**Background**

Shipyards and structural steel shops weld long girders and stiffened panels by hand, often kneeling inside the bays. They need a cantilever track welding robot: an arm hung from a boom whose carriage runs along a floor track, so that a crane can set work down on the open side. The maker builds welding machinery, about 100 stations a year. Its mills have three axes, and it has no portal mill for long weldments.

**Goals**

- Weld anywhere in a strip 9 m long and 2.5 m wide beside the track, on work up to 300 mm high, with the torch upright.
- Work in open bays 600 x 300 mm and 250 mm deep.
- Carry a 12 kg tool whose centre lies up to 50 mm ahead of the flange and 50 mm off its axis.
- Travel at 8 m/min or faster.
- Return to a taught point within 0.2 mm either way.
- Hold every axis after an emergency stop or a loss of mains.
- Cost no more than €80,000 to make, for a price near €120,000.

**Constraints**

- The floor track is 12 m long. The whole station stands in 15 m of hall length, and its fixed structure passes under a crane at 3.5 m.
- The buyer's crane lifts 2 t. No piece is delivered longer than 7.5 m.
- Supply: one 380 V three-phase, 63 A socket; 25 kW in all.
- Tool flange to ISO 9409-1-80-6-M8. Wire of 1.2 mm on 15 kg spools to EN ISO 544, bore 50.5 mm, 100 to 103 mm wide.
- Two shifts a day among spatter, fume and grinding dust.
- The buyer's own fitters must be able to change any motor with hand tools.

# The design

## Reach over the strip

The shoulder axis hangs 2,160 mm above the floor. An upright torch puts its tip 640 below the wrist centre, so on 300 mm work the wrist stands 1,220 below the shoulder. Links of 760 and 1,100, with the shoulder 150 off the swing axis, reach √(1,860² − 1,220²) + 150 = 1,550 mm. At the floor of a 250 mm bay, 50 mm up, 1,290 remain. The strip needs 1,250. The swing axis stands 2,185 from the track's middle, which keeps the strip clear of the deck's edge at 660. Points right under the swing axis are reached by moving the carriage aside.

## What travels, and what loses

| Choice | Taken | Alternative at the brief's limits |
|---|---|---|
| Bed | two 6 m sections, dowelled and bolted | One piece is 13.2 m long with its ends and weighs over 2 t: too long and too heavy |
| Travel drive | rack and pinion, module 3 | A 50 mm screw over 11 m whips near 80 rpm; with a 40 mm lead that is 3.2 m/min |
| Controller and welder | on the carriage | On the floor, about a dozen lines must flex in the drag chain; now seven do |
| Torch cable | inside forearm and wrist | Outside, its loop hooks on the bays' walls |
| Boom | plate box, 470 wide | A 300 x 300 x 10 tube bends over three times as much |

Column and boom have no lift or traverse. The strip doesn't need them, and they would add cost.

## A bed without a portal mill

Each beam is a welded I, 290 deep. The rail seats are flat bars welded on top, the rack seat is one along the flange's edge, and all are then ground in line. What grinds 6 m in line, in the maker's shop or outside, is to be settled. Three 3,990 mm rails a side and a row of racks bridge the joint between the sections.

About 2.3 t travels, with its centre some 0.5 m toward the work. Nearly all of it, 23 kN, bears on the near rail. It also stands 0.27 m off the middle block, so the worst block takes 23/3 + 23 × 0.27/(2 × 0.575) = 13 kN, against a rating of 77.6 kN. With the 2.5 t bed, the common centre lies 2.3 × 0.5/4.8 = 0.24 m off the middle. The feet stand at 0.58 m, so the station wouldn't tip even before it is anchored.

Noses of 600 mm beyond each end hold the folded way covers, which have 658 mm left when the carriage touches its buffers.

## Stiffness of column and boom

Strength is ample: all 23 kN hung from the swing axis would put 23,000 × 1,983 × 213/(5.3×10⁸) = 18 N/mm² on the boom's root even if that were as shallow as its head, and S235 yields at 235. Movement decides. The stretched arm turns from outward to inward and changes the moment by about 2.7 kN m.

- Boom, at its shallowest section: 2.7×10⁶ × 1,983²/(2 × 210,000 × 5.3×10⁸) = 0.05 mm.
- Column, 500 x 510 at the waist in 12 mm plate: 2.7×10⁶ × 2,025/(210,000 × 9.7×10⁸) × 2,415 = 0.06 mm.

The 300 tube alone would give 0.16 mm. All three are taken at the swing axis.

## Seven axes

Needs are for the stretched arm with the 12 kg tool, from estimated masses.

| Axis | Needs | Drive, rated / peak | Motor through gears, no losses | Reducer |
|---|---|---|---|---|
| Track | 2.3 t × 1 m/s² + 0.5 kN drag = 2.8 kN | 5.1 / 10 kN | 10.2 kN | 700 N m, 15.6 kN at the pinion |
| Swing | 200 kg m² to 150°/s in 0.58 s = 900 N m | 900 / 2,250 | 1,160 | 980 |
| Shoulder | 9.81 × (45×0.33 + 40×0.8 + 22×1.6 + 6×1.9 + 12×2.0) = 1,150 N m | 1,100 / 2,750 | 1,390 | 1,225 |
| Elbow | 9.81 × (18×0.13 + 22×0.84 + 6×1.13 + 12×1.25) = 420 N m | 410 / 1,020 | 570 | 412 |
| Roll | 9.81 × (12×0.158 + 6×0.05) = 22 N m | 70 / 200 | 102 | 137 |
| Bend | 9.81 × (12×(0.15 + 0.05×33/41) + 6×0.05) = 25.3 N m, with the twist drive's reaction | 34 / 72 | 58 | 34 |
| Twist | 9.81 × 12 × 0.05 = 6 N m | 31 / 90 | 48 | 42 at the flange |

The shoulder lacks about 50 N m for steady lifting of a full tool at full stretch, and the elbow 10 N m for holding it. Torch and sensor weigh only 3 kg, which takes about 180 and 110 N m off. The shoulder's 2,750 N m peak also exceeds the swing bearing's 2,450 N m for steady running. The unit allows 4,900 N m for moments, so the controller has to keep such peaks short.

A 50 to 1 reducer of 25 N m would leave the bend 1% short, so it has the same 80 to 1 unit as the twist. Its pulleys have 32 and 48 teeth: with equal ones the motor would give 0.48 × 80 = 38 N m, or about 26 if they lose as much as the roll's. The price is speed, 290°/s, which is ample for a torch.

## A 26 mm cable through the wrist

The roll reducer is a hollow unit. A liner with a 41 bore, which turns with the forearm, keeps the cable off its fast shaft. Both wrist motors lie across the forearm's fork, and the cable passes between them in a guide of 42 bore. Belts drive one strain wave unit in each cheek. One bends the wrist; the other turns the flange through a 33:41 bevel pair, which leaves the middle open. The cable leaves through a 46 bore.

## Materials and processes

At 100 a year, patterns for sand castings pay and dies don't.

| Pieces | Material | Process | What it asks |
|---|---|---|---|
| Beams, carriage, column, boom | S235 | laser or plasma plate, sawn bar and tube, welded | 0.5 mm to grind off the mounting faces |
| Base, swing plate, shoulder, lower arm | ductile iron | sand cast, milled | mostly 2° draft and 3 mm stock or more |
| Elbow, forearm, wrist covers | A356 | sand cast, milled | the same draft, 2 mm stock or more; light, since they hang far out |
| Wrist housing | 6061-T6 | milled | tools reach every seat straight on |
| Roll hub; liners; tool flange | 7075-T6; 6061-T6 and C45; C45 | turned | round forms |
| Track and swing gears | 42CrMo4 | hobbed, hardened | keyways in the pinions |
| Cabinet | DC01 | laser, bent, welded | one wrapped shell |
| Cable guide | PA12 | sintered | none: its trumpet mouth needs no tool |

The turret is split into swing plate and shoulder, so that a three-axis mill reaches all its seats.

Bought parts include motors, reducers, bearings, bevel pair, belts, rails, racks, welder, feeder, torch, sensor and torch cleaner.

## Lines from floor to torch

The chain bends at 175 mm, 8.3 times its thickest cable of 21 mm. Thirteen leads for motors, encoders and wire feeder pass the swing axis in a 39 bore and fill 26% of it. The welding lead and hoses stay outside the turret, and a bight in the boom's head pays out as the arm swings.

## Assembly and service

Sections are joined first, then rails, racks and blocks go on. The carriage is lowered and screwed to the blocks through capped holes in the deck. Column and boom follow by crane. The arm is built on a bench and bolted up under the boom on two dowels.

The track, shoulder, elbow and roll motors lie exposed. The wrist motors sit behind screwed covers. The swing motor should come out through the shoulder's open side once the spool and its bracket are off. The arm is propped first, since a brake comes out with its motor.

## Check against the brief

- **Strip 9 x 2.5 m:** met for seams 20 mm or more above the floor; 10.2 m between limit switches, radius 1.55 m at 300 mm and 1.29 m in a bay. At floor level the strip's edges are missed by 30 mm, so work there must lie on 30 mm bars, where the reach is √(1,860² − 1,490²) + 150 = 1,263 mm. Their number and places, and the torch's way over work that stands 30 mm higher, are to be worked out. The girder shown ends 350 mm from the swing axis's line and needs none.
- **Bays 250 deep:** met with the torch upright, as the sensor ends 286 above the tip. Tilted seams are to be tested.
- **12 kg tool:** met on roll, bend and twist; the bend needs 25.3 of its 34 N m at the worst. Missed for continuous holding at full stretch on the elbow, which is about 2% over its rating: it needs the next larger reducer, whose wider seats in elbow and lower arm are to be worked out. The shoulder's motor holds the tool with 1,150/121 = 9.5 of its 11.5 N m; only lifting takes it 5% over its rating, for moments. Its reducer has 1,225 − 1,150 = 75 N m left for the weight of the larger elbow reducer and the added brakes, which is to be checked.
- **8 m/min:** met, 8.1; the motor then turns 8,100/(90π) × 40 = 1,150 rpm of its 4,000.
- **±0.2 mm:** to be tested; column and boom move 0.1 mm at the swing axis, and their tilt adds to it at a stretched wrist.
- **Holding:** met by sizing while the belts are whole, missed when one breaks. Every motor has a brake; the shoulder's holds 19 × 121 = 2,300 N m. A broken belt would free roll, bend or twist and let the torch fall on someone teaching beside it. Each of these three reducers needs a brake on its own input, and a sensor there that sets it when the belt breaks; their room, weight and current are to be worked out.
- **€80,000:** not costed, which has to be done before release. Plate weldments, grinding, sand patterns, catalogue drives and a fixed boom serve it.
- **12 m track, 15 m hall:** met; 13.2 m over the noses. A stretched arm with its torch can sweep 15.5 m, so the controller must bar that pose at the track's ends.
- **3.5 m crane:** met, 3.17 m over the lifting eyes. An arm pointed straight up beside the boom reaches about 3.8 m, so the controller must bar that pose.
- **2 t and 7.5 m:** met; a section is 6.6 m long and about 1.1 t by estimate.
- **Supply:** not shown. From one plug, 20 kW for the welder and 5 kW for the robot fill the 25 kW, and the motors alone are rated 3 × 1.8 + 0.85 + 0.4 + 2 × 0.15 = 6.95 kW. What all draw together while welding is to be worked out; above 25 kW the controller has to slow the axes.
- **Flange and spools:** flange met; six M8 on 80 with a 50 pilot and an 8 dowel. Spools met in bore and width, by a 50 spindle whose cap follows widths of 100 to 103, but missed in diameter: the standard allows a 300 mm spool to measure 305, and the guard is 304.6 wide inside at the spool's back. It needs a guard 10 mm wider, whose room is to be checked.
- **Spatter and dust:** to be tested. Covers, seals and a closed cabinet guard the works, but the sensor's lead loops outside the forearm and can catch; it needs a closer way.
- **Motor changes:** met by layout for six motors; the swing motor's way out is to be tested.

The model that follows still lacks the bars, the controller's barred poses, the closer way for the sensor's lead, the wider spool guard, the three added brakes with their sensors, and the larger elbow reducer. All of them hold up its release.

design.py (build123d, millimetres) builds the pieces and their assembly, and ends with product, the parts list, where each made piece names the folder of its shop programs. Its other words: bodies: what moves as one, the first standing still; joins: how the copies of a body hold; joints: a tree, each at 0 in the pose drawn; stops: copies that meet at the end of a range; couples: gears, screws, belts and cables; cables: drawn only; order: each copy with the way it comes from, and how far; show: about six seconds of the product at work; stands: false if it is held, hung or bolted down; mounted: what a wall, door or bench holds; slings: cloth or cord fast to two bodies; in_place: wound, tied or threaded where it sits; yearly: how many are made in a year; spec: the ratings, loads, sizes and flows of such a product; drives: what moves each axis; tools: tool points with their payload; unit: two parts of one bought reducer or screw; tolerances: datums, sizes and fits that matter, by piece. Part 1 of 7:

FILE: design.py
"""Cantilever track welding robot: a six-axis hollow-wrist arm under a boom that travels on a 12 m floor track."""
import functools
import math
from bisect import bisect
from itertools import accumulate

from build123d import *


ADD, CUT = Mode.ADD, Mode.SUBTRACT
WAYS = {"X": (1, 0, 0), "Y": (0, 1, 0), "Z": (0, 0, 1), "-X": (-1, 0, 0), "-Y": (0, -1, 0), "-Z": (0, 0, -1)}
CENTRE = [(0, 0)]
SIDES = (-1, 1)


def ring(circle, count, start=0, at=(0, 0)):
    """Places on a bolt circle."""
    turns = [math.radians(start + 360 * k / count) for k in range(count)]
    return [(at[0] + circle / 2 * math.cos(t), at[1] + circle / 2 * math.sin(t)) for t in turns]


def grid(us, vs):
    return [(u, v) for u in us for v in vs]


def both(size, middle=0):
    return [middle - size, middle + size]


# ---- Metric fasteners: pitch, clearance hole, cap head, key
PITCH = {3: 0.5, 4: 0.7, 5: 0.8, 6: 1, 8: 1.25, 10: 1.5, 12: 1.75, 16: 2, 20: 2.5}
CLEAR = {3: 3.4, 4: 4.5, 5: 5.5, 6: 6.6, 8: 9, 10: 11, 12: 13.5, 16: 17.5, 20: 22}
HEAD = {3: 5.5, 4: 7, 5: 8.5, 6: 10, 8: 13, 10: 16, 12: 18, 16: 24, 20: 30}
KEY = {3: 2.5, 4: 3, 5: 4, 6: 5, 8: 6, 10: 8, 12: 10, 16: 14, 20: 17}
STOCK = 3  # on the machined faces of castings
DRAFT = 2
GROUND = 0.5

# ---- Track: two bolted sections of two welded beams. A beam's outer side is -y.
SECTION_L, GAUGE = 6000, 1050
RAIL_Z = 405
SEAT_W, SEAT_T, SEAT_EDGE = 50, 20 - GROUND, (10 - GROUND, 25)  # the rail is pushed against the edge
BEAM_TOP = RAIL_Z - SEAT_T
BEAM_H, FLANGE_W, FLANGE_T, WEB_T = 290, 200, 12, 8
BEAM_Z = BEAM_TOP - BEAM_H
JOINT_T, JOINT_IN = 25 - GROUND, 195
JOINT_PIN, JOINT_PIN_D = (60, 240), 16
BEAM_X = both(SECTION_L / 2 - JOINT_T)
WEB_Z = (BEAM_Z + FLANGE_T, BEAM_TOP - FLANGE_T)
FOOT_XS, FOOT_Y = [1330 * k for k in range(-2, 3)], -58
RIB_XS, RIB_T = [x + dx for x in FOOT_XS for dx in both(100)], 10
JOINT_BOLTS = grid((-55, 150), (160, 240, 320))
POST_BOLTS = JOINT_BOLTS[-2:]
CROSS, CROSS_WALL, CROSS_TOP, VENT_D = 120, 5, 335, 10
NOSE_L, NOSE_T, NOSE_TIP = 600, 6, 80
NOSE_SCREWS = grid(both(50), [BEAM_TOP - 30])
TROUGH_Y, TROUGH, TROUGH_GAP = 190, (30, 100, 4), 136  # two angles guide both runs of the chain
GLIDE_BAR = (25, 8)  # they carry the upper run beyond the fixed end
ANCHOR_HOLES = grid(both(25), [-75])  # in a lug of each foot, clear of the beam
BUFFER_Z, BUFFER, POST_T = 510, (75, 50), 40  # a post bears 10 kN
# Size 45 profile rail and flanged block
RAIL_W, RAIL_H, RAIL_PITCH, RAIL_SINK = 45, 38, 105, 17
RAIL_L, SEAT_L = 38 * RAIL_PITCH, 57 * RAIL_PITCH  # of three rails a side, the middle one bridges the sections' joint
RAIL_SCREWS, SEAT_SCREWS = [(RAIL_PITCH * (k + 0.5), 0) for k in range(-19, 19)], [(RAIL_PITCH * k, 0) for k in range(-28, 29)]
BLOCK_H, BLOCK_XS, BLOCK_SCREWS = 60, (-575, 0, 575), grid(both(40), both(50))
# Rack and pinion, module 3
MODULE, RACK_TEETH, PINION_TEETH, FELT_TEETH = 3, 212, 30, 24
BACKLASH = 0.05  # of the module
TRACK_PINION = (MODULE, PINION_TEETH, 30, 64, 52, 40, (12, 3.3), 8)  # module, teeth, width, hub, length, bore, keyway, set screw
RACK_L, RACK_W = RACK_TEETH * math.pi * MODULE, 29
RACK_Y, RACK_Z, RACK_SEAT = 394, BEAM_TOP + 2, (30, 20 - GROUND)  # the pitch line
RACK_SCREWS = [(250 * k + 125, 16) for k in range(-4, 4)]
END_RACK_SCREWS = RACK_SCREWS[2:6]
RACK_XS, END_RACK_XS = [RACK_L * k for k in range(-2, 3)], both(2.75 * RACK_L)  # the middle one bridges the joint; the end ones are half as long
RACK_SEAT_SCREWS = [(x - SECTION_L / 2, 0) for x in [rack + x for rack in RACK_XS for x, y in RACK_SCREWS] + [END_RACK_XS[1] + x for x, y in END_RACK_SCREWS] if x > 0]
COVER_W, COVER_TOP, PLEATS, PLEAT = 198, 506, 120, 12  # 3 m
CHAIN_W, CHAIN_H, CHAIN_PITCH, CHAIN_X = 130, 46, 62.5, -300
CHAIN_R, CHAIN_LOOP_X = 175, -2922  # the loop's radius suits the thickest cable, the work return
CHAIN_Z = CROSS_TOP + TROUGH[2] + CHAIN_H / 2
CHAIN_LANES = [(-43, 14), (-31, 6), (-16, 20), (6.5, 21), (23.5, 9), (34, 8), (45, 10)]  # place and diameter: controller's supply, earth, welder's supply, work return, gas, air, pendant and stops
ANCHOR, CLAMP_X, STUD_AT, STUD_H = (140, 128, 8), 95, (126, CHAIN_LANES[1][0]), 14
ANCHOR_Z = CROSS_TOP + TROUGH[2] + ANCHOR[2]
CLAMP_SCREWS, CLAMP_SEAT, LANE_Z = grid([0], both(56.5)), 18, CHAIN_H / 2 - ANCHOR[2]
GLIDE_X, GLIDE_Z = CHAIN_X + 10, CROSS_TOP + TROUGH[2] + CHAIN_H
GLIDE_HOLE = (CHAIN_X + 30 + CLAMP_X - GLIDE_X, 0)  # over a screw of the cable clamp

# ---- Carriage: x from its middle
CARRIAGE_X, DECK_L, DECK_W, DECK_T = 780, 1500, 1320, 25
BEARER_Z, BEARER = RAIL_Z + BLOCK_H, (130, 25 - GROUND)
BEARER_SCREWS = [(x + u, v) for x in BLOCK_XS for u, v in BLOCK_SCREWS]
GIRDER, LONG_GIRDER_W, GIRDER_XS = (100, 80, 5), 60, (-320, 180, 685)
KEY_HOLES, KEY_HOLE_D = [(x, y + v) for y in both(GAUGE / 2) for x, v in BEARER_SCREWS], 22  # capped, over the blocks' screws
GIRDER_Z = BEARER_Z + BEARER[1]
UNDER_DECK = GIRDER_Z + GIRDER[1]
DECK_Z = UNDER_DECK + DECK_T
END_T, SIDE_Y, SIDE_T = 12, 630, 10
INNER_X = both(DECK_L / 2 - END_T)
COVER_EARS = grid(both(60), [COVER_TOP + 13])
SKIRT_Z, SKIRT_T = (392, 530), 2
SKIRT_SCREWS = [(350 * k, 518) for k in range(-2, 3)]
SWITCH_Y, SWITCH_SCREWS = -200, grid(both(12), [505])
PINION_AT = (-490, RACK_Y - MODULE * PINION_TEETH / 2)
FELT_AT = (PINION_AT[0] - MODULE * (PINION_TEETH + FELT_TEETH) / 2, PINION_AT[1])
DRIVE_SEAT_Z, MOTOR_PLATE_T = (455, 475), 15
MOTOR_PLATE, MOTOR_PLATE_SCREWS, MOTOR_PLATE_PINS = (224, 148), grid(both(92), both(52)), [(-92, 24), (92, -24)]
GEARBOX_Z, GEARBOX_L, GEARBOX_W, GEARBOX_PILOT, GEARBOX_SCREWS = DRIVE_SEAT_Z[1] + MOTOR_PLATE_T, 200, 142, 130, ring(165, 4, 45)  # frame size 142, shaft 40 x 110
PINION_Z = RACK_Z + 1
CHAIN_END_Z = CHAIN_Z + 2 * CHAIN_R  # level with the top of the loop
CHAIN_POST_X, CHAIN_POST_T, POST_CLAMP_X = 155 - CARRIAGE_X, 6, 42
CHAIN_POST_SCREWS = grid([CHAIN_POST_X + 102], both(40, TROUGH_Y))
OILER_AT, OIL_HOLE = (-660, 365), (-660, 280)
SHELF_X, SHELF_Y = (20, 740), 880
WELDER_AT, WELDER = (380, 712), (660, 320, 700)
WELDER_SCREWS = grid(both(345), (-95, 130))

# ---- Column and boom: x from their middle
COLUMN_X, COLUMN_W, COLUMN_T, COLUMN_BACK = 1210, 500, 12, 485
FOOT_T, JOINT_FLANGE_T, COLUMN_FLANGE_W = 25 - GROUND, 30 - GROUND, 600
COLUMN_Z = (DECK_Z + FOOT_T, 2590)
COLUMN_FRONT = [(-215, COLUMN_Z[0]), (-25, 1180), (-25, 1975), (-145, COLUMN_Z[1])]
FOOT_BOLTS = grid(both(275), (-150, 50, 250, 450)) + grid(both(95), (-246, 516))
BOOM_BOLTS = grid(both(275), (-90, 95, 280, 465)) + grid(both(95), (-175, 516))
CABLE_WAY = (both(100), (80, 380))
COLUMN_PORT, COLUMN_HOLE = (60, 730), (-150, 900)
PORT_DS = dict(column=110, back=80, boom=140)
BOOM_W, BOOM_T, BOOM_LIP = 470, 10, 10
BOOM_Z, BOOM_TOP = COLUMN_Z[1] + 2 * JOINT_FLANGE_T, 3100
BOOM_TAIL, BOOM_TIP, ROOT_Y, PAD_Y = 860, -2375, (-202, 545), -1935
J1_Y, J1_Z, PAD_T = -2185, 2665, 30 - GROUND
BOOM_PORT = (-2140, 2840)
BOOM_RIB_YS = (470, -140, -1040, -1940)
EYE_BOLTS = grid(both(180), (660, -2000))
CLEANER_SCREWS, WORKS_SCREWS, BOTTLE_AT = grid(both(90), both(75)), grid((-40, -22), (100, 215)), (-112, -72)
CLEANER_AT, CLEANER_TILT, CLEANER_TUBE = (40, 925), 15, (80, 60, 4, 280)
FLARE = math.degrees(math.atan2(COLUMN_FRONT[1][0] - COLUMN_FRONT[0][0], COLUMN_FRONT[1][1] - COLUMN_FRONT[0][1]))

# ---- Controller: its origin is the middle of the front edge of its floor
CABINET_AT, CABINET, CABINET_T = (528 - CARRIAGE_X, -545), (600, 430, 535), 2
SKID, CABINET_FLOOR_T = (40, 15), 3
CABINET_SCREWS = grid(both(250), (40, 200))
DOOR_D, DOOR_GAP = 20, 2
HINGE_AT, HINGE_ZS = (CABINET[0] / 2 + 6, -1), (100, 435)
HANDLE_AT, HANDLE_L = (240, 492), 140
ISOLATOR_AT, STOP_AT, DISPLAY_AT, LOCK_AT = (225, 440), (160, 470), (-10, 350), (-255, 300)
DOOR_FRAME_Y, DOOR_FRAME_W, GASKET_H = (1, 4), 12, 23.5
COOLER, COOLER_Z, COOLER_SCREWS = (570, 90, 440), 270, grid(both(200), (75, 465))  # a sealed heat exchanger on the back
COOLER_WINDOWS = [(both(13, x), both(150, COOLER_Z)) for x in both(259)]
PANEL_Y, PANEL_T, PANEL_POSTS = 403, 4, grid(both(265), (40, 495))
# on the panel: x, z, width, height, depth
DRIVES_BIG = [(-200 + 80 * k, 400) for k in range(4)]
DRIVES_SMALL = [(110 + 55 * k, 400) for k in range(3)]
BIG_DRIVE, SMALL_DRIVE, COMPUTER, SUPPLY, CONTACTOR = (70, 180, 180), (45, 180, 150), (90, 180, 160), (60, 130, 120), (45, 90, 90)
COMPUTER_AT, SUPPLY_AT, CONTACTORS, BRAKE_BOARD_AT = (-190, 170), (-95, 170), [(-20, 215), (35, 215)], (165, 185)
BREAKER, BREAKER_AT = (54, 85, 75), (8, 82)
BRAKE_BOARD, BATTERY_BOARD, BOARD_T = (150, 120), (88, 44), 1.6
BRAKE_SUPPLY_AT, BRAKE_INPUTS_AT, BRAKE_MONITOR_AT, BRAKE_OUTPUTS, BATTERY_PLUG_AT = (-69, -21), (-66, 18), (66, 18), [(14 * k, -54) for k in range(-3, 5) if k], (0, 16)
BRAKE_BOARD_HOLES, BATTERY_BOARD_HOLES = grid(both(70), both(55)) + [(0, -50)], grid(both(39), both(17))
TERMINALS, TERMINALS_AT = (110, 50, 50), (165, 65)
# Sealed entries: side, place, and each cable's offset and diameter
ENTRY_D, ENTRY_KEY = 40, (6, 23)  # a notch keeps each from turning
ENTRIES = {"mains": (-1, (120, 60), [(-7, -3, 14), (3, 10, 6), (8, -5, 10)]), "track": (-1, (190, 60), [(6, 3, 10), (-7, 5, 6), (-6, -6, 4), (4, -9, 4), (-1, 12, 4)]), "power": (1, (378, 65), [(0, 0, 16)]),
           "signal": (1, (300, 65), [(-6, 0, 12), (9, 0, 6)]), "switch": (1, (150, 90), [(-6, 0, 4), (6, 0, 6)]), "earth": (1, (330, 440), [(0, 0, 6)])}
HOSE_ATS = grid((170, 220), [1250])
DOOR_CLAMP_AT = (255, 330)
EARTH_AT, DOOR_EARTH_AT = (-200, 60), (170, 395)

# ---- Operator's stand: behind the track and beyond the arm's reach; its front is -y
STAND_AT, MAINS_AT = (-2600, 1500), (-2950, 1900)
STAND_FOOT, STAND_POST, STAND_PANEL = (360, 10), (60, 4, 1400), (640, 480, 4)
STAND_PANEL_Z, STAND_FACE = STAND_POST[2] - STAND_PANEL[1] / 2, -STAND_POST[0] / 2 - STAND_PANEL[2]
SUPPLY_BOX, SUPPLY_BOX_AT = (260, 400, 150), (-175, STAND_PANEL_Z)
STOP_BOX, STOP_BOX_AT = (80, 200, 70), (50, STAND_PANEL_Z + 80)
PENDANT, PENDANT_AT = (170, 280, 50), (215, STAND_PANEL_Z)

# ---- Arm: axes and the pose. Base, turret, elbow and fork have x forward, z away from the boom and y toward the lower arm's side.
J2_AT = (150, 505)
LOWER_ARM_L = 760
J4_Z = 200
FOREARM_L = 1082
FLANGE_X = 100
SWING, LEAN, OPEN, ROLL, BEND, TWIST = -148, -31, 1, 25, -56, -35

# ---- Servo motors: flange, its thickness, length, pilot, its height, bolt circle, screw, shaft, its length
BIG_SERVO = dict(flange=130, plate=12, length=205, pilot=110, step=6, circle=145, screw=8, shaft=22, out=55)
ELBOW_SERVO = dict(BIG_SERVO, length=165)
ROLL_SERVO = dict(flange=60, plate=7, length=125, pilot=50, step=3, circle=70, screw=5, shaft=14, out=30)
WRIST_SERVO = dict(flange=40, plate=6, length=118, pilot=30, step=2.5, circle=46, screw=4, shaft=8, out=25)

# ---- Reducers. Cycloidal: the flange seats on z = 0, the output looks up.
J2_GEAR = dict(flange=221, thick=20, circle=202, screw=10, count=12, body=186, depth=24, face=55, output=150, out_circle=116, out_screw=12, out_count=10)
J3_GEAR = dict(flange=159, thick=14, circle=146, screw=6, count=12, body=133, depth=19, face=47, output=110, out_circle=82, out_screw=10, out_count=8)
J1_GEAR = dict(hub=170, hub_circle=130, body=210, flange=250, circle=230, seat=70, top=82, input=84, in_circle=74, bore=48)
# Hollow strain wave units: size 40 for J4, size 20 for J5 and J6
J4_GEAR = dict(flange=175, thick=14, circle=158, screw=6, body=140, depth=40, face=30, length=79, bore=46, shaft=55, output=118, out_circle=88, out_screw=6, out_count=12, input=64, in_circle=55, in_screw=4, pin=6)
WRIST_GEAR = dict(flange=95, thick=8, circle=84, screw=3, body=74, depth=25.5, face=19, length=51.5, bore=21, shaft=26, output=62, out_circle=46, out_screw=4, out_count=8, input=34, in_circle=27.5, in_screw=3, pin=4)
NIPPLE = (6, 10)  # a grease nipple's thread, and its depth
PILOT_H = 2  # how far a unit's output or input enters what it carries
FIT = 0.04  # play of a pilot, taken off the spigot
GAUGE_PIN = 4  # each joint has a reamed hole on both its sides; a two-pin gauge enters them at its zero

# ---- Base
BASE_W, BASE_FOOT, BASE_H = 400, 28, 165
BASE_BOLTS = grid(both(168), both(168))
BASE_PINS, BASE_PIN_D = [(178, 125), (-178, -125)], 12
BASE_DECK = (76, 100)  # faces of the reducer's seat
BOX_X, BOX_W, BOX_H = -252, 180, 140
BOX_FACE = BOX_X - 5  # of the connector plate
BOX_WINDOW = (both(62), (26, 122))
BOX_SCREWS = grid(both(74), (18, 70, 122))
J1_HUB_BOLTS = ring(J1_GEAR["hub_circle"], 8, 22.5)
LINER_D = 45
STOP_R, STOP_D, STOP_LUG = 152, 25, (44, 22)  # a pin in the swing plate meets a lug of the base at 171 degrees
LINER_SCREWS = ring(66, 3)
BASE_ZERO, SWING_ZERO = ("X", 188, 179, (0, 150)), ("X", 207, 198, (0, 183))  # axis, from, to, place
BASE_TOOLING = SWING_TOOLING = ring(290, 4, 45)  # holes that hold the castings on the mill

# ---- Turret: a swing plate and a shoulder screwed onto it
SWING_D, SWING_Z, SWING_TOP, SWING_PILOT = 412, 170, 196, 340
SWING_SPIGOT = SWING_PILOT - 0.3  # the screws carry the load; calibration takes up the play
J1_MOTOR_AT, J1_MOTOR_Z = (0, -90), 240
J1_CASE_BOLTS = ring(J1_GEAR["circle"], 12, 15)
SHOULDER_BOLTS = ring(368, 12, 15)
SWING_ROOM, SWING_ROOM_Z = 146, 210
GREASE_ATS = grid(both(45), [35])  # outlet and inlet
ACROSS = Plane((0, 0, 0), x_dir=(0, 0, 1), z_dir=(0, 1, 0))
SHOULDER_ROWS = [(182, -197, 197, -197, 197, 2, 0), (225, -195, 196, -195, 188, 2, 0), (270, -176, 192, -191, 140, (2.2, 2.3), 0), (320, -144, 193, -183, 88, (3, 2.6), 0),
                 (370, -100, 210, -164, 64, (4, 3), 0), (430, -36, 251, -112, 59, (5, 4), 0), (490, 14, 276, -74, 58, (5, 5), 0), (632, 23, 277, -58, 58, (5, 5), 0)]
SHOULDER_ROOM = [(140, -166, 166, -166, 166, 2, 0), (222, -167, 167, -167, 163, 2, 0), (270, -162, 178, -176, 122, (2.2, 2.3), 0), (320, -131, 180, -171, 73, (3, 2.6), 0),
                 (370, -86, 195, -152, 51, (4, 3), 0), (470, -10, 215, -90, 46, (4, 3), 0)]
EAR_D, J2_SEAT_Y, J2_MOTOR_Y = 238, 70, -20
BAY_Z = 345
J2_INLET = (J2_AT[0] - 76, J2_AT[1])  # grease enters beside the motor, passes the reducer and leaves by the lower arm's plug
SPOOL_PAD_Y, SPOOL_PAD_AT = -202, (82, 298)
SPOOL_PAD_SCREWS = grid(both(42, SPOOL_PAD_AT[0]), both(24, SPOOL_PAD_AT[1]))
HARNESS_EXIT, HARNESS_EXIT_D = (0, 310), 48
SHOULDER_ZERO = ("X", J2_AT[0] + 130, J2_AT[0] + 115, (30, J2_AT[1]))

# ---- Lower arm: x from J2 to J3, z along their axes
ARM_MID = 138
ARM_ROWS = [(-124, -124, 124, 104, 172, 5, ARM_MID), (20, -122, 122, 102, 174, 5, ARM_MID), (120, -100, 100, 96, 180, 4.5, ARM_MID), (220, -76, 76, 92, 182, 4.5, ARM_MID), (400, -67, 67, 90, 176, 4.5, ARM_MID),
            (590, -66, 66, 88, 168, 4.5, ARM_MID), (680, -79, 79, 88, 164, 4.5, ARM_MID), (745, -91, 91, 90, 162, 5, ARM_MID), (852, -92, 92, 92, 162, 5, ARM_MID)]
ARM_ROOM = [(136, -80, 80, 107, 171, 4, ARM_MID), (220, -67, 67, 105, 174, 4, ARM_MID), (400, -59.5, 59.5, 103.5, 169.5, 4.3, ARM_MID), (590, -59.5, 59.5, 103, 161.5, 4.3, ARM_MID), (660, -63, 63, 103, 158, 4.3, ARM_MID)]
VENT_BOSS = 28  # round each hub's grease port
ARM_WINDOWS, WINDOW_Y = ((195, 0), (610, 0)), 86
WINDOW_SCREWS = grid(both(27), both(31))
LOOM_HOLE, LOOM_BUSHES = 68, ((166, 184), (153, 171))  # from and to, at each window
HOSE_BOSSES, HOSE_BOSS_Z = grid((300, 500), [40]), 186
ARM_ZEROS = [("Y", 124, 114, (0, 135)), ("Y", 93, 83, (LOWER_ARM_L, 118))]
J2_OUT_Y = J2_SEAT_Y + J2_GEAR["face"]
J3_SEAT_Y, J3_MOTOR_Y = 55, -40
J3_OUT_Y = J3_SEAT_Y + J3_GEAR["face"]
# hubs: station, reducer, diameter, rim, recess for the reducer, output face, screw face, recess for the heads
ARM_HUBS = [(0, J2_GEAR, 246, 92, 224, J2_OUT_Y, 150, 150), (LOWER_ARM_L, J3_GEAR, 184, 78, 163, J3_OUT_Y, 126, 150)]

# ---- Elbow
ELBOW_HUB_D = 178
J3_INLET, J3_INLET_X, J3_INLET_FLAT = (-20, 0), -86, (-12, 25)  # J3's grease inlet, on a flat behind the hub (its end, half width)
BARREL_X = (12, 250)
BARREL = [(0, 4), (112, 4), (122, 14, 8), (126, 60), (130, 150, 30), (176, 188, 20), (176, 258), (0, 258)]
BARREL_ROOM = [(0, -35), (70, -35), (70, 26, 3), (104, 26, 10), (108, 150, 20), (132, 186, 20), (133, 300), (0, 300)]
NECK_ROWS = [(0, -62, 84, -34, 46, 4, 0), (70, -4, 142, -38, 46, 4, 0), (125, 34, 196, -46, 47, 4, 0), (185, 40, 232, -50, 50, 4, 0)]
NECK_ROOM = [(80, 24, 134, -30, 35, 3, 0), (125, 45, 178, -37, 38, 3.5, 0), (185, 50, 196, -40, 40, 3.5, 0)]
NECK_WINDOW, NECK_WINDOW_D = (88, 112), 40
BELT_PAD_Y, BELT_PAD_X, BELT_PAD = -90, 208, (58, 108)
BELT_WAY = ((188, 206), both(37, J4_Z))
BELT_PAD_SCREWS = grid((200, 224), both(45, J4_Z))
ELBOW_ZEROS = [("X", 90, 80, (22, 0)), ("Z", J4_Z + 89, J4_Z + 80, (222, 0))]
BARREL_SCREWS = ring(92, 4, 45, (0, J4_Z))
FEEDER_LUG_AT = (-98, 22)
FEEDER_LUG_SCREWS = [(-116, 4), (-116, 40), (-92, 44)]

# ---- Forearm: its origin is the wrist's centre
HUB_X, HUB_T = BARREL_X[1] + J4_GEAR["face"] - FOREARM_L, 16
ROOT_X = HUB_X + HUB_T
ROOT_D, ROOT_T, ROOT_FLAT, ROOT_WALL, SCALLOP_L = 170, 12, 65.5, 10, 20
ROOT_SCREWS, ROOT_PINS, ROOT_PIN_D = ring(154, 8, 22.5), ring(154, 2), 6
ROLL_PIN_L, PIN_HEAD, PIN_PRESS = 16, 6, 0.02
ROLL_LINER = (41, 45, 112)  # bore, seat, length
FOREARM_ROWS = [(ROOT_X + 4, -64, 64, -64, 64, 2, 0), (-740, -63, 63, -63, 63, 2, 0), (-640, -56, 56, -59, 59, 2.6, 0), (-480, -53, 53, -55, 55, 3, 0), (-430, -60, 60, -55, 55, 3, 0), (-385, -82, 82, -57, 57, 3.5, 0), (-350, -84, 84, -57, 57, 3.5, 0)]
FOREARM_ROOM = [(ROOT_X + ROOT_WALL, -57, 57, -57, 57, 2, 0), (-740, -57, 57, -57, 57, 2, 0), (-640, -51, 51, -53.5, 53.5, 2.6, 0), (-480, -48, 48, -49.5, 49.5, 3, 0), (-430, -54, 54, -49.5, 49.5, 3, 0), (-385, -74, 74, -51, 51, 3.5, 0), (-340, -75, 75, -51, 51, 3.5, 0)]
FORK_Y, FORK_GAP, FORK_R, FORK_H, FORK_ROOT, FORK_TAIL = 92, 66, 58, 74, -200, -394
CHEEK_Y = 54  # the faces of the two reducers' outputs
FORK_BOSS = (114, CHEEK_Y + PILOT_H + 2)  # diameter, inner face
COVER_SCREWS = [(x, side * z) for x, z in ((-58, 47), (-170, 62), (-367, 51)) for side in SIDES]
WRIST_MOTORS = {side: (-262, side * 44) for side in SIDES}  # J5's on +y, J6's on -y; the torch cable passes between them
MOTOR_WINDOW, MOTOR_SLOTS = (33, 22), grid(both(42), [0])  # half sizes; a motor goes in with its plugs on
MOUTH_SCREWS, GUIDE = grid(both(32), both(54)), (42, 46, 230)  # bore, outside, length
FORK_POCKET, FORK_WEB = ((-198, -66), both(50)), 6  # under each cover
J5_SEAT_Y = CHEEK_Y + WRIST_GEAR["face"] - WRIST_GEAR["thick"]
LEAD_CLIP_AT = (-228, 30)
FOREARM_ZEROS = [("Z", ROOT_D / 2 + 1, ROOT_D / 2 - 7, (ROOT_X + ROOT_T / 2, 0)), ("Z", FORK_R + 1, FORK_R - 6, (0, 72))]
COVER_H, COVER_WALL = 31, 3.5

# ---- Inside the arm
SWING_MODULE, SWING_TEETH, SWING_RATIO = 2, (24, 66), 36.75
SWING_PINION = (SWING_MODULE, SWING_TEETH[0], 20, 40, 45, BIG_SERVO["shaft"], (6, 2.8), 6)
SWING_GEAR_W, SWING_GEAR_BORE = 20, 60
BELT_PITCH, BELT_W = 3, 9  # HTD 3M
ROLL_TEETH, BEND_TEETH, TWIST_TEETH = (50, 80), (32, 48), (44, 44)
ROLL_MOTOR_AT, ROLL_MOTOR_X, ROLL_PLATE_T = (-125.2, J4_Z), 174, 6
ROLL_BELT_X = BARREL_X[1] + J4_GEAR["face"] + 1 - J4_GEAR["length"] - 5
MOUNT_X, MOUNT_Y, MOUNT_W, MOUNT_WINDOW = (ROLL_MOTOR_X + ROLL_PLATE_T, 232), (BELT_PAD_Y - 72, BELT_PAD_Y), 104, 58
ROLL_PLATE_SCREWS, BELT_COVER_SCREWS = grid(both(20), both(42)), grid(both(25), both(30))
WRIST_BELT_Y = CHEEK_Y + WRIST_GEAR["length"] - 1 + 5
BEVEL_MODULE, BEVEL_TEETH, BEVEL_TOE, SHIM_T = 2, (33, 41), 0.81, 0.5
CROSS_ROLLER, CROSS_ROLLER_X = (55, 120, 15), 73
RING_SCREWS, FLANGE_SCREWS = ring(105, 8, 22.5), ring(65, 6, 15)  # in its outer ring, and through its inner one
PINION_BEARING = (70, 90, 10)  # 61814
PINION_SEAT, PINION_RELIEF, SHAFT_RELIEF = PINION_BEARING[1] - 0.03, 84, 28  # N7; room for its inner ring, and for the end of a unit's input
HEAD_D, HEAD_X, CHEEK_R, CHEEK_FACE = 126, (60, 80), 52, CHEEK_Y + PILOT_H
SLOT_X, SLOT_Y = 20.5, (-25, 30)  # the torch cable's way
WHEEL_ROOM, PINION_ROOM = (87, 24.5), (74, -31)  # diameter and floor; together they are the closed room for the bevel pair's grease
WRIST_LINER, WRIST_SEAL, WRIST_SEAL_X = (46, 50), (50, 58, 4), 33
WRIST_PIN_L, WRIST_PIN_IN = 10, 3  # an ISO 2338 h8 dowel: its length, and how far it slides into the H7 hole of a unit's output
WRIST_PIN_SEAT, WRIST_PIN_FLOOR = WRIST_GEAR["pin"] - 0.03, CHEEK_Y - 7.5  # it is pressed into the wrist housing or the bevel pinion, down to the reamer's run-out
GREASE_AT = (42, 0)
WRIST_ZEROS = [("Z", CHEEK_R + 1, CHEEK_R - 6, (0, 43)), ("Z", -HEAD_D / 2 - 1, 6 - HEAD_D / 2, (66, 0))]
# Tool flange to ISO 9409-1-80-6-M8; z is the J6 axis, from its face
TOOL_D, TOOL_T, TOOL_PILOT, TOOL_SCREWS, TOOL_PIN, TOOL_PIN_D = 100, 12, 50, ring(80, 6), (0, 40), 8
TOOL_ZERO = ("Y", -TOOL_D / 2, 6 - TOOL_D / 2, (0, -5.5))
ADAPTER_T, ADAPTER_BORE, TORCH_SCREWS = 20, 42, [at for turn in (30, 150) for at in ring(75, 2, turn)]
TORCH_CABLE = 26  # water-cooled: current, wire, gas, water out and back
# Connector housings of size 16B
PLUG_ATS, PLUG_WINDOW, PLUG_SCREWS = grid(both(42.5), [74]), (35, 82), grid(both(16), both(51.5))
BATTERY_BOARD_AT = (0, 74)
BATTERY_POSTS = [(y, BATTERY_BOARD_AT[1] + z) for z, y in BATTERY_BOARD_HOLES]

# ---- Welding gear. The torch's z is the J6 axis, from the flange.
NECK_END, NECK_BEND, NECK_TIP = 440, 22, 95
SENSOR_SCREWS, BRACKET_SCREWS = grid(both(22), [185]), grid(both(14), [55])
SPOOL_AT, SPOOL_D, SPOOL_W, SPOOL_BRACKET_T = (-104, 428), 270, 100, 6
SPINDLE_SCREWS, SPOOL_GUARD_SCREWS, SPINDLE_FLANGE = ring(66, 3, 90), ring(102, 3, 30), 14
SPINDLE_D, SPOOL_END = 50, SPINDLE_FLANGE + SPOOL_W - 8  # for spools to EN ISO 544, 100 to 103 wide
CONDUIT_AT = (-232, -262, 586)
HOSE_CLAMP, LEAD_CLIP, TURRET_CLAMP_AT = (36, 30, 8), (12, 14, 6), (-40, 228)  # bore, height of its middle, stud
FEEDER_X, FEEDER_Z, FEEDER_Y, INSULATION = (-248, -72), (100, 254), -78, 3
FEEDER_BACK = J3_SEAT_Y - INSULATION
WORK_AT, WORK, WORK_BULKHEADS = (40, -2000), (3300, 330, 260), [-1480 + 610 * k for k in range(5)]
FEED_ROLLS = grid(both(30, sum(FEEDER_X) / 2), both(16, sum(FEEDER_Z) / 2 - 1))
FEEDER_SCREWS = grid((-225, -100), (125, 225))


# ======== Features. Each works along an axis; a place on it is (y, z) for X, (x, z) for Y and (x, y) for Z.
def spot(axis, at, w):
    return {"X": (w, at[0], at[1]), "Y": (at[0], w, at[1]), "Z": (at[0], at[1], w)}[axis[-1]]


def seat(axis, w, at=(0, 0), turn=0):
    """A place whose z points along the axis."""
    return Location(Plane(spot(axis, at, w), x_dir=WAYS["Y" if axis[-1] == "X" else "X"], z_dir=WAYS[axis])) * Rot(0, 0, turn)


def toward(axis, start, end):
    return axis if end > start else "-" + axis


def rod(axis, d, start, end, spots=CENTRE, mode=ADD):
    with Locations([seat(axis, (start + end) / 2, at) for at in spots]):
        Cylinder(d / 2, abs(end - start), mode=mode)


def bore(axis, d, start, end, spots=CENTRE):
    rod(axis, d, start, end, spots, CUT)


def tapped(axis, size, face, end, spots):
    """Blind threads from the face to the end, drilled three pitches deeper."""
    bore(axis, size - PITCH[size], face, end + math.copysign(3 * PITCH[size], end - face), spots)
    bore(axis, size, face, end, spots)


def grease_inlet(axis, face, end, at):
    """A nipple's thread, and the way on to the grease room."""
    tapped(axis, NIPPLE[0], face, face + NIPPLE[1], [at])
    bore(axis, NIPPLE[0] - PITCH[NIPPLE[0]], face, end, [at])


def lead_in(axis, d, face, end, at=(0, 0), size=0.8):
    """A seat from the face to the end, with a chamfer at its mouth."""
    bore(axis, d, face, end, [at])
    with Locations(seat(toward(axis, face, end), face, at)):
        Cone(d / 2 + size, d / 2 - size, 2 * size, align=(Align.CENTER, Align.CENTER, Align.MIN), mode=CUT)


def zero_holes(*holes):
    for axis, start, end, at in holes:
        bore(axis, GAUGE_PIN, start, end, [at])


def block(xs, ys, zs, radius=0, axis="Z", mode=ADD):
    """A block between limits; its edges along the axis may be round."""
    with BuildPart(mode=Mode.PRIVATE) as shape:
        with Locations(tuple(sum(pair) / 2 for pair in (xs, ys, zs))):
            Box(*(abs(b - a) for a, b in (xs, ys, zs)))
        if radius:
            fillet(shape.edges().filter_by(Axis((0, 0, 0), WAYS[axis])), radius)
    add(shape.part, mode=mode)


def boss(axis, d, root, top, at=(0, 0), mode=ADD):
    """A cast boss or recess, d across at its root and drafted toward its top."""
    height = abs(top - root)
    with Locations(seat(toward(axis, root, top), root, at)):
        Cone(d / 2, d / 2 - height * math.tan(math.radians(DRAFT)), height, align=(Align.CENTER, Align.CENTER, Align.MIN), mode=mode)


def pad(axis, size, radius, root, top, at=(0, 0), mode=ADD):
    """A cast pad or pocket with round corners, drafted toward its top."""
    with BuildSketch(Plane(seat(toward(axis, root, top), root, at))) as foot:
        RectangleRounded(*size, radius)
    extrude(foot.sketch, abs(top - root), taper=DRAFT, mode=mode)


def figure(points, radius=0):
    """A flat outline through corners (u, v) or (u, v, radius)."""
    with BuildSketch() as flat:
        with BuildLine():
            Polyline([p[:2] for p in points], close=True)
        make_face()
        for p in points:
            if r := (p[2] if len(p) > 2 else radius):
                fillet(flat.vertices().sort_by_distance((p[0], p[1], 0))[0], r)
    return flat.sketch


def prism(axis, flat, start, end, mode=ADD, taper=0):
    plane = {"X": Plane.YZ.offset(start), "Y": Plane.XZ.offset(-start), "Z": Plane.XY.offset(start)}[axis]
    extrude(plane * flat, abs(end - start), dir=WAYS[toward(axis, start, end)], taper=taper, mode=mode)


def lathe(profile, axis="Z", at=(0, 0), mode=ADD):
    """A body of revolution through corners (diameter, station) or (diameter, station, radius)."""
    place = seat(axis, 0, at)
    revolve(place * (Plane.XZ * figure([(p[0] / 2, *p[1:]) for p in profile])), Axis(place.position, WAYS[axis]), mode=mode)


def ridge(axis, w, pull, draft=DRAFT):
    """Trims a casting's end at w along the axis, with draft to both sides of its parting."""
    for side in SIDES:
        normal = Vector(WAYS[axis]) + Vector(WAYS[pull]) * side * math.tan(math.radians(draft))
        split(bisect_by=Plane(spot(axis, (0, 0), w), z_dir=normal), keep=Keep.BOTTOM)


def tooth(module, teeth, backlash):
    """One involute flank from root to tip, as (radius, half angle)."""
    pitch, pressure = module * teeth / 2, math.radians(20)
    base, root = pitch * math.cos(pressure), pitch - 1.25 * module
    involute = lambda r: math.tan(t := math.acos(min(base / r, 1))) - t
    low = max(base, root)
    radii = [low + (pitch + module - low) * k / 4 for k in range(5)]
    return [(r, (math.pi * module / 2 - backlash) / (2 * pitch) + involute(pitch) - involute(r)) for r in [root] * (root < base) + radii]


def gear_outline(module, teeth, backlash):
    """A spur wheel with a tooth on +x."""
    flank, edges = tooth(module, teeth, backlash), []
    for k in range(teeth):
        polar = lambda r, a: (r * math.cos(a + 2 * math.pi * k / teeth), r * math.sin(a + 2 * math.pi * k / teeth))
        up, down = [polar(r, -a) for r, a in flank], [polar(r, a) for r, a in flank[::-1]]
        edges += [Edge.make_spline(up[-5:]), Edge.make_line(up[-1], down[0]), Edge.make_spline(down[:5])]
        if len(flank) > 5:
            edges += [Edge.make_line(up[0], up[1]), Edge.make_line(down[-2], down[-1])]
        edges.append(Edge.make_line(down[-1], polar(flank[0][0], 2 * math.pi / teeth - flank[0][1])))
    return Face(Wire(edges))


# ======== Sculpted bodies
def section(x, y0, y1, z0, z1, n, mid, slope, side):
    """The outline across X at x: y0 to y1 wide at height mid, z0 to z1 high. n: 2 an ellipse, 3 full, 6 nearly square; (above, below) if they differ. Both halves lean in from mid by slope, the draft."""
    y, half, edges = (y0 + y1) / 2, (y1 - y0) / 2, []
    for high, power in zip((z1 - mid, z0 - mid), n if isinstance(n, tuple) else (n, n)):
        if abs(high) < 1e-6:
            edges.append(Edge.make_line((x, y1, mid), (x, y0, mid)))
            continue
        lean = min(slope * abs(high), 0.6 * half)
        turns = [k * math.pi / 400 for k in range(401)]
        rise = [abs(math.sin(t)) ** (2 / power) if 0 < k < 400 else 0 for k, t in enumerate(turns)]
        fine = [Vector(x, y + (half - lean * r) * math.copysign(abs(math.cos(t)) ** (2 / power), math.cos(t)), mid + high * r) for t, r in zip(turns, rise)]
        run = [0, *accumulate((b - a).length for a, b in zip(fine, fine[1:]))]
        spots = [(bisect(run, s := run[-1] * k / 12) - 1, s) for k in range(1, 12)]
        points = [fine[0], *(fine[i] + (fine[i + 1] - fine[i]) * ((s - run[i]) / (run[i + 1] - run[i])) for i, s in spots), fine[-1]]
        ways = [Vector(0, -lean, way * high).normalized() * (run[-1] / 12) for way in (1, -1)]
        edges.append(Edge.make_spline(points, ways, parameters=list(range(13)), scale=False))
    return Wire([edges[side < 0], Edge.make_line((x, y0, mid), (x, y1, mid))] if side else edges)


def rounded(s, depth, how):
    """Rows that close the end s over depth: a "dome", a barrel about "y" or "z" (which narrows at its tip, for draft), or "flat" with an edge of that radius."""
    x, y0, y1, z0, z1, n, mid = s
    y, out = (y0 + y1) / 2, []
    for f in (0.12, 0.2, 0.3, 0.4, 0.5, 0.6, 0.7, 0.8, 0.87, 0.93, 0.97, 0.99, 1):
        fy, fz = {"dome": (f, f), "y": (1, f), "z": (f, 1 - (1 - f) ** 4 * 1.3), "flat": (1, 1)}[how]
        edge = abs(depth) * (1 - f) * (how == "flat")
        out.append((x + depth * (1 - math.sqrt(1 - f * f)), y + (y0 - y) * fy + edge, y + (y1 - y) * fy - edge, mid + (z0 - mid) * fz + edge, mid + (z1 - mid) * fz - edge, n, mid))
    return out


def even(rows):
    """Rows at even steps, on curves that pass through the given ones and never overshoot them: a loft through uneven sections bulges."""
    flat = [(*r[:5], *(r[5] if isinstance(r[5], tuple) else (r[5], r[5])), r[6]) for r in rows]
    steps = [math.hypot(b[0] - a[0], max(abs(v - u) for u, v in zip(a[1:5], b[1:5]))) for a, b in zip(flat, flat[1:])]
    rates = [[(v - u) / h for u, v in zip(a, b)] for a, b, h in zip(flat, flat[1:], steps)]
    slopes = [rates[0], *([2 * p * q / (p + q) if p * q > 0 else 0 for p, q in zip(a, b)] for a, b in zip(rates, rates[1:])), rates[-1]]
    out, count = [], min(max(round(sum(steps) / 15), 20), 40)
    for i in range(count):
        s, k = i * sum(steps) / (count - 1), 0
        while k < len(steps) - 1 and s > steps[k]:
            s, k = s - steps[k], k + 1
        t, h = s / steps[k], steps[k]
        r = [(1 + 2 * t) * (1 - t) ** 2 * a + t * (1 - t) ** 2 * h * p + t * t * (3 - 2 * t) * b + t * t * (t - 1) * h * q for a, b, p, q in zip(flat[k], flat[k + 1], slopes[k], slopes[k + 1])]
        out.append((*r[:5], (r[5], r[6]), r[7]))
    return out


def laid(rows, wall, start, end, past):
    rows = [(*r[:5], r[5] if len(r) > 5 else 2.5, r[6] if len(r) > 6 else (r[3] + r[4]) / 2) for r in rows]
    if wall:
        slope = lambda k, i: (rows[min(k + 1, len(rows) - 1)][i] - rows[max(k - 1, 0)][i]) / (rows[min(k + 1, len(rows) - 1)][0] - rows[max(k - 1, 0)][0])
        rows = [(r[0], *(r[i] + wall * math.hypot(1, slope(k, i)) * (1 if i % 2 else -1) for i in range(1, 5)), *r[5:]) for k, r in enumerate(rows)]
    for way, how in ((1, start), (-1, end)):
        first, rest = (rows[0], rows[1:]) if way > 0 else (rows[-1], rows[-2::-1])
        first = (first[0] + way * (wall if how else -past * bool(wall)), *first[1:])
        rows = ((rounded(first, way * max(how[0] - wall, 1), how[1]) if how else [first]) + rest)[::way]
    return even(rows)


def body(rows, wall=0.0, start=None, end=None, side=0, past=1.0, draft=1.5, at=Plane.XY):
    """A smooth solid along X through rows (x, y0, y1, z0, z1, n, mid); n and mid may be left off; mid = z0 (a flat bottom) is for solid bodies with square or dome ends only.
    start, end: (depth, "dome", "y", "z" or "flat") closes that end inside the first or last x, round or with an edge radius, and the next row lies further in than depth; None cuts it square and leaves it open.
    With wall: the room inside, which runs past an open end. side: 1 or -1 gives only what lies above or below mid; a room then reaches 1 past it, so that a half shell is the one less the other. at: where X, Y and Z lie."""
    rows = [(*r[:6], r[6] - side * bool(wall)) for r in laid(rows, wall, start, end, past)]
    near = [(rows[max(k - 1, 0)], rows[min(k + 1, len(rows) - 1)]) for k in range(len(rows))]
    steep = [min(math.hypot(1, max(abs(b[1] - a[1]), abs(b[2] - a[2])) / (b[0] - a[0])), 4) for a, b in near]
    return Solid.make_loft([at * section(*r, math.tan(math.radians(draft)) * s, side) for r, s in zip(rows, steep)])


# ======== Standard parts
@functools.cache
def make_cap_screw(size, length):
    with BuildPart() as screw:
        tip, edge = min(0.12 * size, 0.6), size / 10
        lathe([(0, -length), (size - 2 * tip, -length), (size, tip - length), (size, 0), (HEAD[size], 0), (HEAD[size], size - edge), (HEAD[size] - 2 * edge, size), (0, size)])
        with BuildSketch(Plane.XY.offset(size)):
            RegularPolygon(KEY[size] / 2, 6, major_radius=False)
        extrude(amount=-0.55 * size, mode=CUT)
    return screw.part


@functools.cache
def make_button_screw(size, length):
    with BuildPart() as screw:
        head, high = {3: 5.7, 4: 7.6, 5: 9.5, 6: 10.5}[size], 0.55 * size
        lathe([(0, -length), (size - 1, -length), (size, 0.5 - length), (size, 0), (head, 0), (head, 0.15 * high), (0.8 * head, 0.7 * high, size / 2), (0.45 * head, high), (0, high)])
        with BuildSketch(Plane.XY.offset(high)):
            RegularPolygon(KEY[size] * 0.4, 6, major_radius=False)
        extrude(amount=-0.6 * high, mode=CUT)
    return screw.part


@functools.cache
def make_set_screw(size, length):
    with BuildPart() as screw:
        lathe([(0, -length), (0.76 * size, -length), (size, 0.12 * size - length), (size, 0), (0, 0)])
        with BuildSketch():
            RegularPolygon(size / 4, 6, major_radius=False)
        extrude(amount=-0.4 * length, mode=CUT)
    return screw.part


@functools.cache
def make_nut(size, height):
    with BuildPart() as nut:
        flats = {6: 10, 8: 13, 12: 18, 16: 24, 20: 30}[size]
        with BuildSketch():
            RegularPolygon(flats / 2, 6, major_radius=False)
        extrude(amount=height)
        edge = 0.08 * flats
        lathe([(size, 0), (flats, 0), (1.2 * flats, edge), (1.2 * flats, height - edge), (flats, height), (size, height)], mode=Mode.INTERSECT)
    return nut.part


@functools.cache
def make_hex_bolt(size, length):
    with BuildPart() as bolt:
        add(make_nut(size, 0.625 * size))
        lathe([(0, -length), (size - 1.2, -length), (size, 0.6 - length), (size, 0.625 * size), (0, 0.625 * size)])
    return bolt.part


@functools.cache
def make_sleeve(inside, outside, length):
    """A bearing's ring, a seal, a spacer or a washer."""
    with BuildPart() as sleeve:
        Cylinder(outside / 2, length, align=(Align.CENTER, Align.CENTER, Align.MIN))
        Hole(inside / 2)
    return sleeve.part


@functools.cache
def make_dowel(d, length):
    with BuildPart() as pin:
        edge = d / 12
        lathe([(0, 0), (d - edge, 0), (d, 2 * edge), (d, length - 2 * edge), (d - edge, length), (0, length)])
    return pin.part


def make_diamond_pin(d, length):
    """Its head is relieved along x, toward the pilot or dowel that it works with, so it only stops turning."""
    land, waist = d / 6, d / 3
    with BuildPart() as pin:
        add(make_dowel(d, length))
        rod("Z", d + PIN_PRESS, land, length - PIN_HEAD)
        for side in SIDES:
            prism("Z", figure([(side * x, y) for x, y in ((land, d / 2), (waist, 0), (land, -d / 2), (d, -d / 2), (d, d / 2))]), length - PIN_HEAD, length, mode=CUT)
    return pin.part


def make_disc(d, thick):
    with BuildPart() as disc:
        rod("Z", d, 0, thick)
    return disc.part


# ======== Track
def make_top_flange():
    with BuildPart() as flange:
        block(BEAM_X, both(FLANGE_W / 2), (WEB_Z[1], BEAM_TOP))
    return flange.part


def make_bottom_flange():
    with BuildPart() as flange:
        block(BEAM_X, both(FLANGE_W / 2), (BEAM_Z, WEB_Z[0]))
        bore("Z", CLEAR[20], BEAM_Z, WEB_Z[0], grid(FOOT_XS, [FOOT_Y]))
    return flange.part


def make_beam_web():
    with BuildPart() as web:
        block(BEAM_X, both(WEB_T / 2), WEB_Z)
    return web.part


def make_beam_rib():
    (low, high), out, web, snipe = WEB_Z, 4 - FLANGE_W / 2, -WEB_T / 2, 14
    with BuildPart() as rib:
        prism("X", figure([(out, low), (web - snipe, low), (web, low + snipe), (web, high - snipe), (web - snipe, high), (out, high)]), *both(RIB_T / 2))
    return rib.part

def make_joint_plate():
    ledge = RACK_Z - RACK_SEAT[1] - 4
    with BuildPart() as plate:
        prism("X", figure([(-FLANGE_W / 2, BEAM_Z), (JOINT_IN, BEAM_Z, 15), (JOINT_IN, ledge, 15), (FLANGE_W / 2, ledge), (FLANGE_W / 2, BEAM_TOP), (-FLANGE_W / 2, BEAM_TOP)]), *both(JOINT_T / 2))
        bore("X", CLEAR[16], *both(JOINT_T / 2), JOINT_BOLTS)
        bore("X", JOINT_PIN_D, *both(JOINT_T / 2), [JOINT_PIN])
    return plate.part


def make_cross_member():
    with BuildPart() as member:
        span = both((GAUGE - WEB_T) / 2)
        block(both(CROSS / 2), span, both(CROSS / 2), 2 * CROSS_WALL, "Y")
        block(both(CROSS / 2 - CROSS_WALL), span, both(CROSS / 2 - CROSS_WALL), CROSS_WALL, "Y", CUT)
        bore("Z", VENT_D, -CROSS / 2, 0)  # vent and drain
    return member.part


def make_rail_seat():
    with BuildPart() as bar:
        block(both(SEAT_L / 2), (RAIL_W / 2 - SEAT_W, RAIL_W / 2), (0, SEAT_T))
        bore("Z", 12, 0, SEAT_T, SEAT_SCREWS)
    return bar.part


def make_rail_edge():
    with BuildPart() as bar:
        block(both(SEAT_L / 2), (RAIL_W / 2, RAIL_W / 2 + SEAT_EDGE[0]), (0, SEAT_EDGE[1]))
    return bar.part


def make_rack_seat():
    with BuildPart() as bar:
        block(both(SECTION_L / 2), both(RACK_SEAT[0] / 2), (0, RACK_SEAT[1]))
        bore("Z", 8, 0, RACK_SEAT[1], RACK_SEAT_SCREWS)
    return bar.part


def make_nose_side():
    with BuildPart() as side:
        prism("Y", figure([(0, BEAM_Z), (200, BEAM_Z), (NOSE_L, BEAM_TOP - NOSE_TIP), (NOSE_L, BEAM_TOP), (0, BEAM_TOP)]), *both(NOSE_T / 2))
    return side.part


def make_nose_top():
    with BuildPart() as top:
        block((0, NOSE_L), both(FLANGE_W / 2 - NOSE_T), (BEAM_TOP - NOSE_T, BEAM_TOP))
    return top.part


def make_nose_end():
    with BuildPart() as end:
        block((NOSE_L, NOSE_L + 8), both(FLANGE_W / 2), (BEAM_TOP - NOSE_TIP, BEAM_TOP))
        bore("X", 6, NOSE_L, NOSE_L + 8, NOSE_SCREWS)
    return end.part


def make_chain_trough():
    """One side of it: its corner is the x axis, and the foot points to +y."""
    foot, high, wall = TROUGH
    with BuildPart() as trough:
        block(both(SECTION_L / 2), (0, foot), (0, high))
        block(both(SECTION_L / 2), (wall, foot), (wall, high), mode=CUT)
    return trough.part


def make_glide_bar(length=SECTION_L):
    with BuildPart() as bar:
        block((0, length), both(GLIDE_BAR[0] / 2), (-GLIDE_BAR[1], 0))
    return bar.part


def make_short_glide_bar():
    with BuildPart() as bar:
        add(make_glide_bar(-GLIDE_X))
        bore("Z", 13, -GLIDE_BAR[1], 0, [GLIDE_HOLE])
    return bar.part


def make_anchor_plate():
    """The drag chain's fixed end and its cable clamp are screwed to it."""
    long, wide, thick = ANCHOR
    with BuildPart() as plate:
        block((0, long), both(wide / 2), (0, thick))
        bore("Z", 6, 0, thick, grid([45], both(45)) + shifted(CLAMP_SCREWS, (CLAMP_X, 0)))
    return plate.part


def make_cable_clamp():
    with BuildPart() as clamp:
        block(both(10), both(63.5), (0, 28), 3)
        for y, d in CHAIN_LANES:
            bore("X", d, -10, 10, [(y, LANE_Z)])
        bore("Z", CLEAR[6], 0, 28, CLAMP_SCREWS)
        bore("Z", 10.5, CLAMP_SEAT, 28, CLAMP_SCREWS)
    return clamp.part


@functools.cache
def make_weld_stud():
    """With its toothed washer and nut."""
    with BuildPart() as stud:
        lathe([(0, 0), (12, 0), (12, 3), (6, 3), (6, STUD_H), (0, STUD_H)])
        with BuildSketch(Plane.XY.offset(3)):
            RegularPolygon(5, 6, major_radius=False)
        extrude(amount=5)
    return stud.part


def make_stop_post():
    with BuildPart() as post:
        block((0, POST_T), both(42), (200, BUFFER_Z + 45), 15, "X")
        bore("X", CLEAR[16], 0, POST_T, [(0, z) for y, z in POST_BOLTS])
        bore("X", 12, 0, POST_T, [(0, BUFFER_Z)])
    return post.part


def make_limit_flag():
    with BuildPart() as flag:
        prism("Y", figure([(-45, 0), (45, 0), (45, 20), (335, 50), (335, 100), (230, 100), (200, 70), (-45, 70)]), *both(5))
    return flag.part


def make_levelling_foot():
    with BuildPart() as foot:
        lathe([(0, 0), (120, 0), (120, 10, 3), (84, 24), (52, 30), (52, 62, 4), (20, 62), (20, 124), (17, 126), (0, 126)])
        block(both(45), (-95, 0), (0, 8), 12)
        bore("Z", CLEAR[12], 0, 8, ANCHOR_HOLES)
    return foot.part


def rail_section(play=0):
    wide, waist = RAIL_W / 2 + play, 16.5 + play
    half = [(wide, -play), (wide, 17), (waist, 22), (waist, 26), (wide, 30.5), (wide, 36 + play), (wide - 2, RAIL_H + play)]
    return figure(half + [(-y, z) for y, z in half[::-1]])


def make_rail():
    with BuildPart() as rail:
        prism("X", rail_section(), *both(RAIL_L / 2))
        bore("Z", 14, 0, RAIL_H, RAIL_SCREWS)
        bore("Z", 20, RAIL_H - RAIL_SINK, RAIL_H, RAIL_SCREWS)
    return rail.part


def make_rail_block():
    with BuildPart() as runner:
        block(both(50), both(60), (BLOCK_H - 22, BLOCK_H))
        block(both(70), both(42), (9.5, BLOCK_H - 2))
        prism("X", rail_section(0.1), -70, 70, CUT)
        bore("Z", 12, BLOCK_H - 22, BLOCK_H, BLOCK_SCREWS)
    return runner.part


def make_rack(count=RACK_TEETH, screws=RACK_SCREWS):
    """Its pitch line is the x axis, its teeth look toward -y."""
    pitch, slope = math.pi * MODULE, math.tan(math.radians(20))
    tip, root, start = pitch / 4 - MODULE * slope, pitch / 4 + 1.25 * MODULE * slope, -count * pitch / 2
    teeth = [(start + pitch * (k + 0.5) + dx, y) for k in range(count) for dx, y in ((-root, 1.25 * MODULE), (-tip, -MODULE), (tip, -MODULE), (root, 1.25 * MODULE))]
    with BuildPart() as rack:
        outline = Wire.make_polygon([(start, 1.25 * MODULE), *teeth, (-start, 1.25 * MODULE), (-start, RACK_W - MODULE), (start, RACK_W - MODULE)])
        extrude(Face(outline), RACK_W, dir=WAYS["Z"])
        bore("Z", CLEAR[8], 0, RACK_W, screws)
        bore("Z", 14, RACK_W - 9, RACK_W, screws)
    return rack.part


def make_end_buffer():
    with BuildPart() as buffer:
        lathe([(0, -18), (12, -18), (12, 0), (BUFFER[0], 0), (BUFFER[0], BUFFER[1], 8), (0, BUFFER[1])])
    return buffer.part
